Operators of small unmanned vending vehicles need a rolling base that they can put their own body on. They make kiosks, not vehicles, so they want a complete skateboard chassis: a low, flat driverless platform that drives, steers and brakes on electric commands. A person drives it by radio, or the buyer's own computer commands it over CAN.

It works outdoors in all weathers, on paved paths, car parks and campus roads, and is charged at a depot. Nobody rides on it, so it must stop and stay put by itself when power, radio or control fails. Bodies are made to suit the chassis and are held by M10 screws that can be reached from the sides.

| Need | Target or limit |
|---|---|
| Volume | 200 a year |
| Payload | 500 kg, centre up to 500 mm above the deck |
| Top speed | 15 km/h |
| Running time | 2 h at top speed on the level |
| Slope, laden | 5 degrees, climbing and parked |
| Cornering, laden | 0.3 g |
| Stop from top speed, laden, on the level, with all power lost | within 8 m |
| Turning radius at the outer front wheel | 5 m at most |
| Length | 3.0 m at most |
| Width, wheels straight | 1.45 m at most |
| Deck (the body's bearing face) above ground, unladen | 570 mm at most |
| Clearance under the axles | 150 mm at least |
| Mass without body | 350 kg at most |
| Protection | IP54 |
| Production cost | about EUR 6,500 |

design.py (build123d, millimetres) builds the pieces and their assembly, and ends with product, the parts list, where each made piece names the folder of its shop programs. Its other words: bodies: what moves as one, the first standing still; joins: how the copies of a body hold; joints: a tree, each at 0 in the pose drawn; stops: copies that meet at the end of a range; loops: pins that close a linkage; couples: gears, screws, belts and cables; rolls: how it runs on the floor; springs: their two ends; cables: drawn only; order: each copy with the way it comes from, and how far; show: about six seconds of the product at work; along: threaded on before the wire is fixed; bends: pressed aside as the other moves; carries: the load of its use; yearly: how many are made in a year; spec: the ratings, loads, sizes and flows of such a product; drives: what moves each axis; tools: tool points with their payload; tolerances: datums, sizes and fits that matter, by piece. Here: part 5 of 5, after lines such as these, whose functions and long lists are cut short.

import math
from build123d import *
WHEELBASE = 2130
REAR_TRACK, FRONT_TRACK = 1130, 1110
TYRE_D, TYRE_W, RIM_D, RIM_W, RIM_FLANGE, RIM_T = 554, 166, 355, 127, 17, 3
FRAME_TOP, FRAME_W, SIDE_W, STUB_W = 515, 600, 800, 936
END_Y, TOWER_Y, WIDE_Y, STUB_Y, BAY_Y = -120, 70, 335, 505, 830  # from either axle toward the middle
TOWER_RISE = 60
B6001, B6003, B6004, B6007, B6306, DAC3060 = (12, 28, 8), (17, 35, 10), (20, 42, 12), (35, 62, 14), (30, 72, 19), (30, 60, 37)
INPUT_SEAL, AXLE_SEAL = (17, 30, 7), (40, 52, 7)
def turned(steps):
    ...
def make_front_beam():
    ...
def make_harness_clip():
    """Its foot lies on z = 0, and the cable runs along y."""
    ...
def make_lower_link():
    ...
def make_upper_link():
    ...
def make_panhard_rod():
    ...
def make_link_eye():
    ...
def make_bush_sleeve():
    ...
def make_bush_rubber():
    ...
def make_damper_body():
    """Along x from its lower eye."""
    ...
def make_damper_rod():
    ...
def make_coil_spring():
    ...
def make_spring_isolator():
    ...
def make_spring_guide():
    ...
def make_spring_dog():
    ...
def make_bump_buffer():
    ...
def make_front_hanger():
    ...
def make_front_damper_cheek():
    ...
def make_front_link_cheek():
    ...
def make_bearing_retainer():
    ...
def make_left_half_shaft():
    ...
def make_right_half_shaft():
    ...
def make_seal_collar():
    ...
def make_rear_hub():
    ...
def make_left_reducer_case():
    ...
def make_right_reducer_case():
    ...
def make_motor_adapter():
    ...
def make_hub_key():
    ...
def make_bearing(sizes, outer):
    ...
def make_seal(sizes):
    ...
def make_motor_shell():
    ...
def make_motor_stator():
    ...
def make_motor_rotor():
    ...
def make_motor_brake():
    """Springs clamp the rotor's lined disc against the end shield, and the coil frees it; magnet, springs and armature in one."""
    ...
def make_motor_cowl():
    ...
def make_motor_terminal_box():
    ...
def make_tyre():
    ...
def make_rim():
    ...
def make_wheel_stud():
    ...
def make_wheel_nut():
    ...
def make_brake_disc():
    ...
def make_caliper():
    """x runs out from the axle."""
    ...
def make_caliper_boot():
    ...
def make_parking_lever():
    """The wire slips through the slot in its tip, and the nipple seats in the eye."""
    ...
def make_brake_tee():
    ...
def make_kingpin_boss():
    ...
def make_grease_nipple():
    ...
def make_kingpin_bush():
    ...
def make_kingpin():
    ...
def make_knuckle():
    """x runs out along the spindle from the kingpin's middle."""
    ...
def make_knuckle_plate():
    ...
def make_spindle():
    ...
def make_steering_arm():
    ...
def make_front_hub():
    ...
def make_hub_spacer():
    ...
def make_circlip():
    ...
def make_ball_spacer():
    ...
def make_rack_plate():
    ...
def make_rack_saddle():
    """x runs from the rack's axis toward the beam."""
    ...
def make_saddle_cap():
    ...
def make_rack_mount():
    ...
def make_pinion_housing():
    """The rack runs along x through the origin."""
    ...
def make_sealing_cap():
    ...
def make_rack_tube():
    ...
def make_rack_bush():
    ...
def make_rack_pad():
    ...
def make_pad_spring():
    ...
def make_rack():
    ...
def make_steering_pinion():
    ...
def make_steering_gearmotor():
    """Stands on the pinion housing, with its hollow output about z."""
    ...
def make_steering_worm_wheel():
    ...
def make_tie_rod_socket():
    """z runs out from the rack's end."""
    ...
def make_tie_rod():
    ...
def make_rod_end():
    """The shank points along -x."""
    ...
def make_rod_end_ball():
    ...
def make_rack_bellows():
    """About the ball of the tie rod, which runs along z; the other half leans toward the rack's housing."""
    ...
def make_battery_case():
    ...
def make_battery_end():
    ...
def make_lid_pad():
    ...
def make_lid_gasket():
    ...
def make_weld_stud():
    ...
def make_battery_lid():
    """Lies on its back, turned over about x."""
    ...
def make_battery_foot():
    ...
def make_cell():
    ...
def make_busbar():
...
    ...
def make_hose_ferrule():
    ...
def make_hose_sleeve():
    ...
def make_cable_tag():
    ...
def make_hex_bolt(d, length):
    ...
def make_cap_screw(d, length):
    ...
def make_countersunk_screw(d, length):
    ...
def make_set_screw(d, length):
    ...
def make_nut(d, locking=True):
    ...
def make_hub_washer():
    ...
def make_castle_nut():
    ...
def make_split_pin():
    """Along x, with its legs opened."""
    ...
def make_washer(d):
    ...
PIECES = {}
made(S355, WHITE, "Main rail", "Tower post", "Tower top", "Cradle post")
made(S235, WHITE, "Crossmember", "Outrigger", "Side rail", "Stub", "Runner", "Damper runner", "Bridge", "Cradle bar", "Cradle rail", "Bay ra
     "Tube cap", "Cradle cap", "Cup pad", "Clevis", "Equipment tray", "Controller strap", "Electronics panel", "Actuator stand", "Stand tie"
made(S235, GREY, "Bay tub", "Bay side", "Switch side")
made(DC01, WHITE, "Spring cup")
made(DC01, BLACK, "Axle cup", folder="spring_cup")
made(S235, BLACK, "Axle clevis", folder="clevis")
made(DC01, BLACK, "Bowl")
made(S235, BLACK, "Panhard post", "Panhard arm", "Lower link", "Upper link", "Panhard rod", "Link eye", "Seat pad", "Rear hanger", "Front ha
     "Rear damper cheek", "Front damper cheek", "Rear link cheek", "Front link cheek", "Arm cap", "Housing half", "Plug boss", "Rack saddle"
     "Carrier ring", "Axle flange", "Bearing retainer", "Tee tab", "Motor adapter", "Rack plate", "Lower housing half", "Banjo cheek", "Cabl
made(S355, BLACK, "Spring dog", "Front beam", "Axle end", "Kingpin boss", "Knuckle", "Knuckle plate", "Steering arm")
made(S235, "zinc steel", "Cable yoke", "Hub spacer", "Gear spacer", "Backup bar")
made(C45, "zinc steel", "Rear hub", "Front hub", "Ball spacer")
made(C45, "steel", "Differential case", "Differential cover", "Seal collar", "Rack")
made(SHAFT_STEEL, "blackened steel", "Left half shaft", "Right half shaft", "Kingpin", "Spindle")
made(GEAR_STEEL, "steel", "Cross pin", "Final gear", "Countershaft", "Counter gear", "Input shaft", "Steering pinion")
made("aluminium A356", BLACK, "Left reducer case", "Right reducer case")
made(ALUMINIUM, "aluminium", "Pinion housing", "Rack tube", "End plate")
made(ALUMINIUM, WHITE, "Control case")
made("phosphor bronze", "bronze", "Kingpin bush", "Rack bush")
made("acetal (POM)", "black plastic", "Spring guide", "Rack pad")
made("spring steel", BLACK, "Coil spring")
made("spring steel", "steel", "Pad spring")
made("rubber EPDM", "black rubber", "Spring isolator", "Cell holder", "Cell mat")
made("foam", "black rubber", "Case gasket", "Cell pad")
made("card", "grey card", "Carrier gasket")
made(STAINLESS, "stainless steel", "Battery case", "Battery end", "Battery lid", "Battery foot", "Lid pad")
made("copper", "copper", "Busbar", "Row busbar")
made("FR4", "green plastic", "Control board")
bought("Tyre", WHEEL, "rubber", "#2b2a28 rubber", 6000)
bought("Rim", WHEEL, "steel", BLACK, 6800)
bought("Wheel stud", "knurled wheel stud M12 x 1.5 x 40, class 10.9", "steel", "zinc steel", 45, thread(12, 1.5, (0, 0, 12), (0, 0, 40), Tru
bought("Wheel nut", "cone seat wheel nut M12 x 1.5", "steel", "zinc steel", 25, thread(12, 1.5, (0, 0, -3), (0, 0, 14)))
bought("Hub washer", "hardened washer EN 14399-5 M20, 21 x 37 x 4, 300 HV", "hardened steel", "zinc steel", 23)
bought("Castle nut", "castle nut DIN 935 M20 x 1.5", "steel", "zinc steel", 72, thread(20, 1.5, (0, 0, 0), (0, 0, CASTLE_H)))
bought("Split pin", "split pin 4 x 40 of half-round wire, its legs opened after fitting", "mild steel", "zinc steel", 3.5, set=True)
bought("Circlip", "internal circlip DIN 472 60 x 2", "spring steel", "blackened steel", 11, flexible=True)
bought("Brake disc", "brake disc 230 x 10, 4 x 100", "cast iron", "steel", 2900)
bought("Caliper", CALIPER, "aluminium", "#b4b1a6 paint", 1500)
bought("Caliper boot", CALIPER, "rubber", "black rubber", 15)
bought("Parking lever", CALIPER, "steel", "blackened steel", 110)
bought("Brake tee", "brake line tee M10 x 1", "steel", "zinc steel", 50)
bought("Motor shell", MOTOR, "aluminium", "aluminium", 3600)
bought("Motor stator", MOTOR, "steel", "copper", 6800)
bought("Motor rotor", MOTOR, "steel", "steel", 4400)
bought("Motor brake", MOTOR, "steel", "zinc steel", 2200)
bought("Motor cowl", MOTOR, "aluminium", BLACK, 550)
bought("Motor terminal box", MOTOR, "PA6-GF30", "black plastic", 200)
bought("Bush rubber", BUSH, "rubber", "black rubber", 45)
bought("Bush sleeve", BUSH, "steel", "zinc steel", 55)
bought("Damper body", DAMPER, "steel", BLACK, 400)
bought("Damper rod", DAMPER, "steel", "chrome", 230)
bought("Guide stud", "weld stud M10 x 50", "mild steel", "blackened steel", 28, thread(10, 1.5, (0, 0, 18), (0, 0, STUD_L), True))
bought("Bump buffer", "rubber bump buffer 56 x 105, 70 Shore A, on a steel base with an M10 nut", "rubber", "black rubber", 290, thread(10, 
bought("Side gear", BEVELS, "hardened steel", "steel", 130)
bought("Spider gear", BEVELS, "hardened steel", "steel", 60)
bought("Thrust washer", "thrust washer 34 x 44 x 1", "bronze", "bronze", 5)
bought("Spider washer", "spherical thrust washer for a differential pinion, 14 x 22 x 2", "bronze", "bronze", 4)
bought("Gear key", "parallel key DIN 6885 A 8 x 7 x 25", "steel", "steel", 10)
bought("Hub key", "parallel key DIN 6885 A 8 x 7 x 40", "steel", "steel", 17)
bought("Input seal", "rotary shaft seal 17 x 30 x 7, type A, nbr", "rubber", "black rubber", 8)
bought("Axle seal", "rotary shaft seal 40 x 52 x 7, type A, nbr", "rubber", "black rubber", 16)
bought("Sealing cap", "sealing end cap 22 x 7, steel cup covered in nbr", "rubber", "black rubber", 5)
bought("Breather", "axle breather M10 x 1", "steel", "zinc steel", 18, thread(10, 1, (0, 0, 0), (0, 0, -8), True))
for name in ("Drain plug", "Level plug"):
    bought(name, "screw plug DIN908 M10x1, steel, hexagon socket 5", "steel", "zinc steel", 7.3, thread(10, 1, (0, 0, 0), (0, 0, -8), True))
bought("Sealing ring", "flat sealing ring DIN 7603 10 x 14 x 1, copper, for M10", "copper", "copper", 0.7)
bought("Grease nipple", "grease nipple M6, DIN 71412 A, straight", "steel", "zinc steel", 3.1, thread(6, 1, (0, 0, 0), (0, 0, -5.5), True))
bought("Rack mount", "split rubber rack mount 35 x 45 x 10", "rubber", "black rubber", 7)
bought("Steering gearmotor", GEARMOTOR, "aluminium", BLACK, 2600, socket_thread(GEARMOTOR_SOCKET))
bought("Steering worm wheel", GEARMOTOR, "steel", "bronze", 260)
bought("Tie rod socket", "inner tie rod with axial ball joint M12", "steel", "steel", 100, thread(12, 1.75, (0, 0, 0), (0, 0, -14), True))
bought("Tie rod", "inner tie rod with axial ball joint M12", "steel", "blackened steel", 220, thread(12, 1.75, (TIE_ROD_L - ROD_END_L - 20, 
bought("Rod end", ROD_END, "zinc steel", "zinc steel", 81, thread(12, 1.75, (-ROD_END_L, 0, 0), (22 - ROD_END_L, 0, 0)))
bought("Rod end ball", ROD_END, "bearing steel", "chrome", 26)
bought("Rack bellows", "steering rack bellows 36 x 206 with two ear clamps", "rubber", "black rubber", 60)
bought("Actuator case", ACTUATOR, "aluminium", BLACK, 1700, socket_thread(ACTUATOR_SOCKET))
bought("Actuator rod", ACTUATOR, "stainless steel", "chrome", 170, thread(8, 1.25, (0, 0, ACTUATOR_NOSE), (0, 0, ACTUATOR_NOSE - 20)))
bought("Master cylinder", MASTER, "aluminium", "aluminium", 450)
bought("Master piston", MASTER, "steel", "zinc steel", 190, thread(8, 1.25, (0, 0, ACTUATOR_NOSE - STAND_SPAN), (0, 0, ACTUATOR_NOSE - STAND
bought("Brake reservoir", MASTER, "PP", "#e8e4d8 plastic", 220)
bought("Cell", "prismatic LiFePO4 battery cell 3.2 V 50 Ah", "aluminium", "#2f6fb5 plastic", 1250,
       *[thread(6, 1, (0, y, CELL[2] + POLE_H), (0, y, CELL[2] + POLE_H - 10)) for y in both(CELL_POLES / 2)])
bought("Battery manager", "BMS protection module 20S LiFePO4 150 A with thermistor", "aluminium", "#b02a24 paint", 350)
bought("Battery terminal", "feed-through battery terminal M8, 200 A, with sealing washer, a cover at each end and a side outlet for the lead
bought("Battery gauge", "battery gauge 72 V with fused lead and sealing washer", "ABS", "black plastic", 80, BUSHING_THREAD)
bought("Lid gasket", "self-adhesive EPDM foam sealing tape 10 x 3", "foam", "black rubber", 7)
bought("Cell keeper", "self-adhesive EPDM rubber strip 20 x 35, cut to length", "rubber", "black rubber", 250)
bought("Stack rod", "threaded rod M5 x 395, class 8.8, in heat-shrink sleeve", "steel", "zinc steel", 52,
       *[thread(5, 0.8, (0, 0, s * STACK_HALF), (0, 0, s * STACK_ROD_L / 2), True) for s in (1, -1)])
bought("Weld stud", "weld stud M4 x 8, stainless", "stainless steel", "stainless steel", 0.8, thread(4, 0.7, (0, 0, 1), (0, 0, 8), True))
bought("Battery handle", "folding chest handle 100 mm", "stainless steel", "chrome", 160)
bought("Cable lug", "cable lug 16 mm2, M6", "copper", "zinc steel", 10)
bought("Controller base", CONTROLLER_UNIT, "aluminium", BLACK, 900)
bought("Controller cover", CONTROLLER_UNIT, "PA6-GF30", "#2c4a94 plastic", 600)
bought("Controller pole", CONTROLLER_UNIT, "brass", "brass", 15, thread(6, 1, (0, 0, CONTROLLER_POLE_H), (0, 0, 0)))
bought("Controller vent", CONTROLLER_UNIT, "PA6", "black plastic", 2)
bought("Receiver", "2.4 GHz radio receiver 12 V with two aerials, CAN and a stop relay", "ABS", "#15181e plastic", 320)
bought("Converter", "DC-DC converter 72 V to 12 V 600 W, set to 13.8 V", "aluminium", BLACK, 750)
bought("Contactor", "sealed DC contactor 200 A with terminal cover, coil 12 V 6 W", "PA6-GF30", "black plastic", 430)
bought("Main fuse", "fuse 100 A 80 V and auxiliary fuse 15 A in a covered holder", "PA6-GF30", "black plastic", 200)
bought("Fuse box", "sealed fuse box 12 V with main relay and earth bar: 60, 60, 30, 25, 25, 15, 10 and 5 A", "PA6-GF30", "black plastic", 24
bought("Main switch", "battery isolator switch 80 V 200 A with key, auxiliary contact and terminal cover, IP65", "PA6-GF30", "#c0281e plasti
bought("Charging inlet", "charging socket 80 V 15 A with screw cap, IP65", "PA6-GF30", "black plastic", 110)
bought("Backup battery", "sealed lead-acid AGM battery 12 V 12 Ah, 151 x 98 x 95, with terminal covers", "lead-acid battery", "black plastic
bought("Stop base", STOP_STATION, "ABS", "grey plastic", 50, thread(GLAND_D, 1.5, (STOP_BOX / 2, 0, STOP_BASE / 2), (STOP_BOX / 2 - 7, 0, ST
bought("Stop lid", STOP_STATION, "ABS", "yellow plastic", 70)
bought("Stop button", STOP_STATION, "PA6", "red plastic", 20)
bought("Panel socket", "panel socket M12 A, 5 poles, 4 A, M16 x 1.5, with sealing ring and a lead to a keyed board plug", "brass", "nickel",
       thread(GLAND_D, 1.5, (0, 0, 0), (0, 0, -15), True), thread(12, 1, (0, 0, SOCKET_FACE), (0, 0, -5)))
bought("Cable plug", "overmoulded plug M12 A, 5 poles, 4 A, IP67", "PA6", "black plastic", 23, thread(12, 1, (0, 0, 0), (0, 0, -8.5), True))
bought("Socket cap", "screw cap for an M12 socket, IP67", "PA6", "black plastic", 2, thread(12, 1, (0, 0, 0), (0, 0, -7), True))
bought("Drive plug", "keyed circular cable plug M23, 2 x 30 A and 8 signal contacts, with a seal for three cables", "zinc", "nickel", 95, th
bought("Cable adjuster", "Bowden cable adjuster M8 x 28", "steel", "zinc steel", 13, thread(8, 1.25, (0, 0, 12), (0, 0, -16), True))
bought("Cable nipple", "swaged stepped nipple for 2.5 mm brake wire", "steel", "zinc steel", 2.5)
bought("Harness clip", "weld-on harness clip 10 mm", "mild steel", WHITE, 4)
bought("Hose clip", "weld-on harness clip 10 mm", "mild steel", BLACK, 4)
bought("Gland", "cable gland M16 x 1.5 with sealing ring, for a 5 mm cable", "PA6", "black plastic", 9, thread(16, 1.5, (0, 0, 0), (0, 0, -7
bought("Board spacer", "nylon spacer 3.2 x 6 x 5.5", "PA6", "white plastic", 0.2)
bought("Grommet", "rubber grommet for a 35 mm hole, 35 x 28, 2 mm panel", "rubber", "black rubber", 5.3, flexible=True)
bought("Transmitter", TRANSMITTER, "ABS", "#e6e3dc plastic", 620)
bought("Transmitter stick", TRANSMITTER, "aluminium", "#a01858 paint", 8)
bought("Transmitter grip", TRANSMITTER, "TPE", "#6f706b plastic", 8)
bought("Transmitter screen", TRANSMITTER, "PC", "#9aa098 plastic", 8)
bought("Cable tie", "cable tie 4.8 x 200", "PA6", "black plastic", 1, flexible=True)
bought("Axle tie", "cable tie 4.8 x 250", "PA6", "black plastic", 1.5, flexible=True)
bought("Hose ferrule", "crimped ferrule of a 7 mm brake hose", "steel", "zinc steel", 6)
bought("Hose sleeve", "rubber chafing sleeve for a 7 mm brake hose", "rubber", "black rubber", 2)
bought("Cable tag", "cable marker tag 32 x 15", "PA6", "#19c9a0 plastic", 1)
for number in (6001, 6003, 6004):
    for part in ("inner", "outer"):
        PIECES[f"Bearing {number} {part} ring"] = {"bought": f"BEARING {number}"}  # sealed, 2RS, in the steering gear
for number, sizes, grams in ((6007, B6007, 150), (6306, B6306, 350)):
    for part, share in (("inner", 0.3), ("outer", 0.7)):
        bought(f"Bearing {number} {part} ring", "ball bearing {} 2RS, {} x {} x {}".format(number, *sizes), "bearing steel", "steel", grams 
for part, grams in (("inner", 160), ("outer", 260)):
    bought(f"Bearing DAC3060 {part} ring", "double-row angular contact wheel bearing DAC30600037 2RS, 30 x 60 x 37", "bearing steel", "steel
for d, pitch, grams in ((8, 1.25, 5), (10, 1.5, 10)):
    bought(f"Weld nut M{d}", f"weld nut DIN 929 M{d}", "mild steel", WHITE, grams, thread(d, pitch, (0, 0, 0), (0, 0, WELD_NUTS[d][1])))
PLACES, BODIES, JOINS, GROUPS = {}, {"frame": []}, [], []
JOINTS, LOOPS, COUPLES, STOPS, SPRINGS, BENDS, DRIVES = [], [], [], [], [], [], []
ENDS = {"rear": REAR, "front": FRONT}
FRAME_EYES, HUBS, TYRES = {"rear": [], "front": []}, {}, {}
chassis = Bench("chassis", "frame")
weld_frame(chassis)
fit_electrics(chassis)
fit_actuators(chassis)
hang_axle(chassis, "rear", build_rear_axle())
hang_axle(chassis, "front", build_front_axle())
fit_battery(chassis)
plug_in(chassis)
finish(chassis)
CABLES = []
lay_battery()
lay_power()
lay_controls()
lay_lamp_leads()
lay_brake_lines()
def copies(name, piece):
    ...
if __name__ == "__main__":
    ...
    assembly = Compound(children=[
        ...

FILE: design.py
        *copies("Bearing 6004 inner ring", make_bearing(B6004, outer=False)),  # Bearing 6004 inner ring
        *copies("Bearing 6004 outer ring", make_bearing(B6004, outer=True)),  # Bearing 6004 outer ring
        *copies("Bearing 6003 inner ring", make_bearing(B6003, outer=False)),  # Bearing 6003 inner ring
        *copies("Bearing 6003 outer ring", make_bearing(B6003, outer=True)),  # Bearing 6003 outer ring
        *copies("Left reducer case", make_left_reducer_case()),  # Left reducer case
        *copies("Dowel 6x12", turned((0, [(6, 12)], []))),  # Dowel 6x12
        *copies("Right reducer case", make_right_reducer_case()),  # Right reducer case
        *copies("Cap screw M6x20, thread lock", make_cap_screw(6, 20)),  # Cap screw M6x20, thread lock
        *copies("Input seal", make_seal(INPUT_SEAL)),  # Input seal
        *copies("Cap screw M8x20, thread lock", make_cap_screw(8, 20)),  # Cap screw M8x20, thread lock
        *copies("Motor adapter", make_motor_adapter()),  # Motor adapter
        *copies("Countersunk screw M8x20, thread lock", make_countersunk_screw(8, 20)),  # Countersunk screw M8x20, thread lock
        *copies("Motor stator", make_motor_stator()),  # Motor stator
        *copies("Motor shell", make_motor_shell()),  # Motor shell
        *copies("Motor brake", make_motor_brake()),  # Motor brake
        *copies("Motor cowl", make_motor_cowl()),  # Motor cowl
        *copies("Motor terminal box", make_motor_terminal_box()),  # Motor terminal box
        *copies("Motor rotor", make_motor_rotor()),  # Motor rotor
        *copies("Brake tee", make_brake_tee()),  # Brake tee
        *copies("Spring guide", make_spring_guide()),  # Spring guide
        *copies("Lock nut M10", make_nut(10)),  # Lock nut M10
        *copies("Spring isolator", make_spring_isolator()),  # Spring isolator
        *copies("Damper body", make_damper_body()),  # Damper body
        *copies("Damper rod", make_damper_rod()),  # Damper rod
        *copies("Bush rubber", make_bush_rubber()),  # Bush rubber
        *copies("Bush sleeve", make_bush_sleeve()),  # Bush sleeve
        *copies("Lock nut M12", make_nut(12)),  # Lock nut M12
        *copies("Bolt M12x65", make_hex_bolt(12, 65)),  # Bolt M12x65
        *copies("Lower link", make_lower_link()),  # Lower link
        *copies("Link eye", make_link_eye()),  # Link eye
        *copies("Panhard rod", make_panhard_rod()),  # Panhard rod
        *copies("Axle seal", make_seal(AXLE_SEAL)),  # Axle seal
        *copies("Left half shaft", make_left_half_shaft()),  # Left half shaft
        *copies("Seal collar", make_seal_collar()),  # Seal collar
        *copies("Bearing 6306 inner ring", make_bearing(B6306, outer=False)),  # Bearing 6306 inner ring
        *copies("Bearing 6306 outer ring", make_bearing(B6306, outer=True)),  # Bearing 6306 outer ring
        *copies("Bearing retainer", make_bearing_retainer()),  # Bearing retainer
        *copies("Bolt M10x30", make_hex_bolt(10, 30)),  # Bolt M10x30
        *copies("Hub key", make_hub_key()),  # Hub key
        *copies("Rear hub", make_rear_hub()),  # Rear hub
        *copies("Wheel stud", make_wheel_stud()),  # Wheel stud
        *copies("Hub washer", make_hub_washer()),  # Hub washer
        *copies("Castle nut", make_castle_nut()),  # Castle nut
        *copies("Split pin", make_split_pin()),  # Split pin
        *copies("Brake disc", make_brake_disc()),  # Brake disc
        *copies("Caliper", make_caliper()),  # Caliper
        *copies("Caliper boot", make_caliper_boot()),  # Caliper boot
        *copies("Parking lever", make_parking_lever()),  # Parking lever
        *copies("Bolt M10x20, thread lock", make_hex_bolt(10, 20)),  # Bolt M10x20, thread lock
        *copies("Right half shaft", make_right_half_shaft()),  # Right half shaft
        *copies("Bump buffer", make_bump_buffer()),  # Bump buffer
        *copies("Coil spring", make_coil_spring()),  # Coil spring
        *copies("Spring dog", make_spring_dog()),  # Spring dog
        *copies("Upper link", make_upper_link()),  # Upper link
        *copies("Front beam", make_front_beam()),  # Front beam
        *copies("Kingpin boss", make_kingpin_boss()),  # Kingpin boss
        *copies("Rack plate", make_rack_plate()),  # Rack plate
        *copies("Rack saddle", make_rack_saddle()),  # Rack saddle
        *copies("Hose clip", make_harness_clip()),  # Hose clip
        *copies("Front hanger", make_front_hanger()),  # Front hanger
        *copies("Front damper cheek", make_front_damper_cheek()),  # Front damper cheek
        *copies("Front link cheek", make_front_link_cheek()),  # Front link cheek
        *copies("Kingpin bush", make_kingpin_bush()),  # Kingpin bush
        *copies("Knuckle", make_knuckle()),  # Knuckle
        *copies("Steering arm", make_steering_arm()),  # Steering arm
        *copies("Knuckle plate", make_knuckle_plate()),  # Knuckle plate
        *copies("Spindle", make_spindle()),  # Spindle
        *copies("Kingpin", make_kingpin()),  # Kingpin
        *copies("Washer M16", make_washer(16)),  # Washer M16
        *copies("Lock nut M16x1.5", make_nut(16)),  # Lock nut M16x1.5
        *copies("Set screw M8x10, thread lock", make_set_screw(8, 10)),  # Set screw M8x10, thread lock
        *copies("Grease nipple", make_grease_nipple()),  # Grease nipple
        *copies("Front hub", make_front_hub()),  # Front hub
        *copies("Bearing DAC3060 inner ring", make_bearing(DAC3060, outer=False)),  # Bearing DAC3060 inner ring
        *copies("Bearing DAC3060 outer ring", make_bearing(DAC3060, outer=True)),  # Bearing DAC3060 outer ring
        *copies("Circlip", make_circlip()),  # Circlip
        *copies("Hub spacer", make_hub_spacer()),  # Hub spacer
        *copies("Pinion housing", make_pinion_housing()),  # Pinion housing
        *copies("Rack tube", make_rack_tube()),  # Rack tube
        *copies("Rack bush", make_rack_bush()),  # Rack bush
        *copies("Rack mount", make_rack_mount()),  # Rack mount
        *copies("Bearing 6001 inner ring", make_bearing(B6001, outer=False)),  # Bearing 6001 inner ring
        *copies("Bearing 6001 outer ring", make_bearing(B6001, outer=True)),  # Bearing 6001 outer ring
        *copies("Rack", make_rack()),  # Rack
        *copies("Steering pinion", make_steering_pinion()),  # Steering pinion
        *copies("Sealing cap", make_sealing_cap()),  # Sealing cap
        *copies("Rack pad", make_rack_pad()),  # Rack pad
        *copies("Pad spring", make_pad_spring()),  # Pad spring
        *copies("Set screw M16x12, thread lock", make_set_screw(16, 12)),  # Set screw M16x12, thread lock
        *copies("Steering gearmotor", make_steering_gearmotor()),  # Steering gearmotor
        *copies("Steering worm wheel", make_steering_worm_wheel()),  # Steering worm wheel
        *copies("Tie rod socket", make_tie_rod_socket()),  # Tie rod socket
        *copies("Tie rod", make_tie_rod()),  # Tie rod
        *copies("Rack bellows", make_rack_bellows()),  # Rack bellows
        *copies("Jam nut M12", make_nut(12, locking=False)),  # Jam nut M12
        *copies("Rod end", make_rod_end()),  # Rod end
        *copies("Rod end ball", make_rod_end_ball()),  # Rod end ball
        *copies("Saddle cap", make_saddle_cap()),  # Saddle cap
        *copies("Cap screw M5x40, thread lock", make_cap_screw(5, 40)),  # Cap screw M5x40, thread lock
        *copies("Ball spacer", make_ball_spacer()),  # Ball spacer
        *copies("Bolt M12x55", make_hex_bolt(12, 55)),  # Bolt M12x55
        *copies("Battery case", make_battery_case()),  # Battery case
        *copies("Battery end", make_battery_end()),  # Battery end
        *copies("Battery foot", make_battery_foot()),  # Battery foot
        *copies("Lid pad", make_lid_pad()),  # Lid pad
        *copies("Weld stud", make_weld_stud()),  # Weld stud
        *copies("Cell holder", make_cell_holder()),  # Cell holder
        *copies("Cell pad", make_cell_pad()),  # Cell pad
        *copies("End plate", make_end_plate()),  # End plate
        *copies("Stack rod", make_stack_rod()),  # Stack rod
        *copies("Lock nut M5", make_nut(5)),  # Lock nut M5
        *copies("Cell mat", make_cell_mat()),  # Cell mat
        *copies("Battery manager", make_battery_manager()),  # Battery manager
        *copies("Lock nut M4", make_nut(4)),  # Lock nut M4
        *copies("Cell", make_cell()),  # Cell
        *copies("Busbar", make_busbar()),  # Busbar
        *copies("Row busbar", make_row_busbar()),  # Row busbar
        *copies("Cable lug", make_cable_lug()),  # Cable lug
        *copies("Bolt M6x10, thread lock", make_hex_bolt(6, 10)),  # Bolt M6x10, thread lock
        *copies("Battery lid", make_battery_lid()),  # Battery lid
        *copies("Battery handle", make_battery_handle()),  # Battery handle
        *copies("Battery terminal", make_battery_terminal()),  # Battery terminal
        *copies("Battery gauge", make_battery_gauge()),  # Battery gauge
        *copies("Jam nut M14x1.5", make_nut(14, locking=False)),  # Jam nut M14x1.5
        *copies("Lid gasket", make_lid_gasket()),  # Lid gasket
        *copies("Cell keeper", make_cell_keeper()),  # Cell keeper
        *copies("Cap screw M4x6, thread lock", make_cap_screw(4, 6)),  # Cap screw M4x6, thread lock
        *copies("Tyre", make_tyre()),  # Tyre
        *copies("Rim", make_rim()),  # Rim
        *copies("Wheel nut", make_wheel_nut()),  # Wheel nut
        *copies("Cable tie", make_cable_tie()),  # Cable tie
        *copies("Axle tie", make_axle_tie()),  # Axle tie
        *copies("Hose ferrule", make_hose_ferrule()),  # Hose ferrule
        *copies("Hose sleeve", make_hose_sleeve()),  # Hose sleeve
        *copies("Cable tag", make_cable_tag()),  # Cable tag
        *copies("Transmitter", make_transmitter()),  # Transmitter
        *copies("Transmitter screen", make_transmitter_screen()),  # Transmitter screen
        *copies("Transmitter stick", make_transmitter_stick()),  # Transmitter stick
        *copies("Transmitter grip", make_transmitter_grip()),  # Transmitter grip
    ])


def outward(joints, body="frame"):
    """The joints in order from the frame outward."""
    return [each for j in joints if j["on"] == body for each in (j, *outward(joints, j["moves"]))]


def bump(stroke, *ends):
    return {f"{end} {side} suspension": stroke for end in ends for side in ("left", "right")}


LOAD_BEARERS = ["Main rail-1", "Main rail-2", "Side rail-1", "Side rail-2"]
product = {
    "name": "Skateboard driverless vehicle chassis",
    "yearly": 200,

    "pieces": PIECES,
    "bodies": BODIES,
    "joins": JOINS,
    "joints": outward(JOINTS),
    "loops": LOOPS,
    "couples": COUPLES,
    "stops": STOPS,
    "springs": SPRINGS,
    "bends": BENDS,
    "drives": DRIVES,
    "rolls": {"along": [0, 1, 0], "driven_by": "rear drive",
              "wheels": [["rear drive", TYRES["left rear wheel"], TYRES["right rear wheel"]], *[[wheel, TYRES[wheel]] for wheel in ("left front wheel", "right front wheel")]]},
    # Its centre may lie 500 above the deck at most, and the board limits the speed by the steering angle to 0.3 g sideways
    "tools": [{"on": "Crossmember-3", "at": [0, BAY_Y, FRAME_TOP], "payload_kg": 500}],
    "carries": [{"on": LOAD_BEARERS, "newtons": 4900}],
    # 64 V rail: 20 LiFePO4 cells of 50 Ah, 50 A rated and 130 A for 30 s, on 16 mm2 cable. Plus runs through the main switch, the 100 A fuse and the 200 A contactor
    #   to the motor controller (150 A); minus returns through the battery manager. The converter, the charging inlet and the controller's key and precharge lead
    #   lie ahead of the contactor, on the 15 A fuse (2.5 mm2).
    # 12 V rail: the converter (43 A) and the 12 Ah backup battery that it keeps charged (180 A for 5 s), each on 10 mm2 and a 60 A fuse; the main switch's auxiliary contact
    #   holds the fuse box's relay. All loads together peak at 85 A: steering 28 (fuse 30, 4 mm2), two brake actuators 22 each (25, 4 mm2), lamp leads 10 (10, 1.5 mm2),
    #   control board with receiver, contactor coil and motor brake coil 3 (5, 0.75 mm2). A 15 A way is left for the driving computer, whose CAN port is the capped socket.
    # Traction motor: three orange phase cables from the controller; its encoder and thermistor return on the black sensor lead; its brake (12 V, 24 W) has a lead from the board.
    # Steering, service brake, parking brake: each has its own driver and encoder and one plug. CAN and the stop line run from the board through these plugs to the motor controller.
    # Stop: the button on the nose and the receiver's relay (stop switch, or loss of radio) lie in series, and feed the contactor's coil, the motor brake's coil and the stop line.
    #   When they open, or the board loses its supply, the contactor drops, the motor brake's springs close it, the steering driver switches off and both actuators apply their brakes.
    #   With no power at all the motor brake alone stops the laden chassis from top speed in about 6 m and holds it on 10 degrees, but only while both rear wheels grip: if one slips, the chassis can roll away.
    # Each 12 V and signal cable is one sheath round all its cores, and brake pipes and parking cables are listed with them
    "cables": CABLES,
    "order": GROUPS + chassis.steps,
    "show": [{"move": {"rear drive": -190, "steering": 55, "differential action": 15, **bump(20, *ENDS)}, "seconds": 2.5},
             {"move": {"rear drive": -320, "steering": -55, "differential action": 0}, "seconds": 2},
             {"move": {"rear drive": -360, "steering": 0, "service brake": 24, "parking brake": 24, **bump(0, *ENDS)}, "seconds": 1.5}],
    "tolerances": {"together": [["Left reducer case", "Right reducer case"]]},
    "spec": {"size": [REAR_TRACK + TYRE_W, WHEELBASE + TYRE_D, FRAME_TOP + TOWER_RISE], "grams": 305000, "volts": 64, "watts": 3000, "ip": 54, "run_hours": 2,
             "use": "vehicle, outdoor"},
}
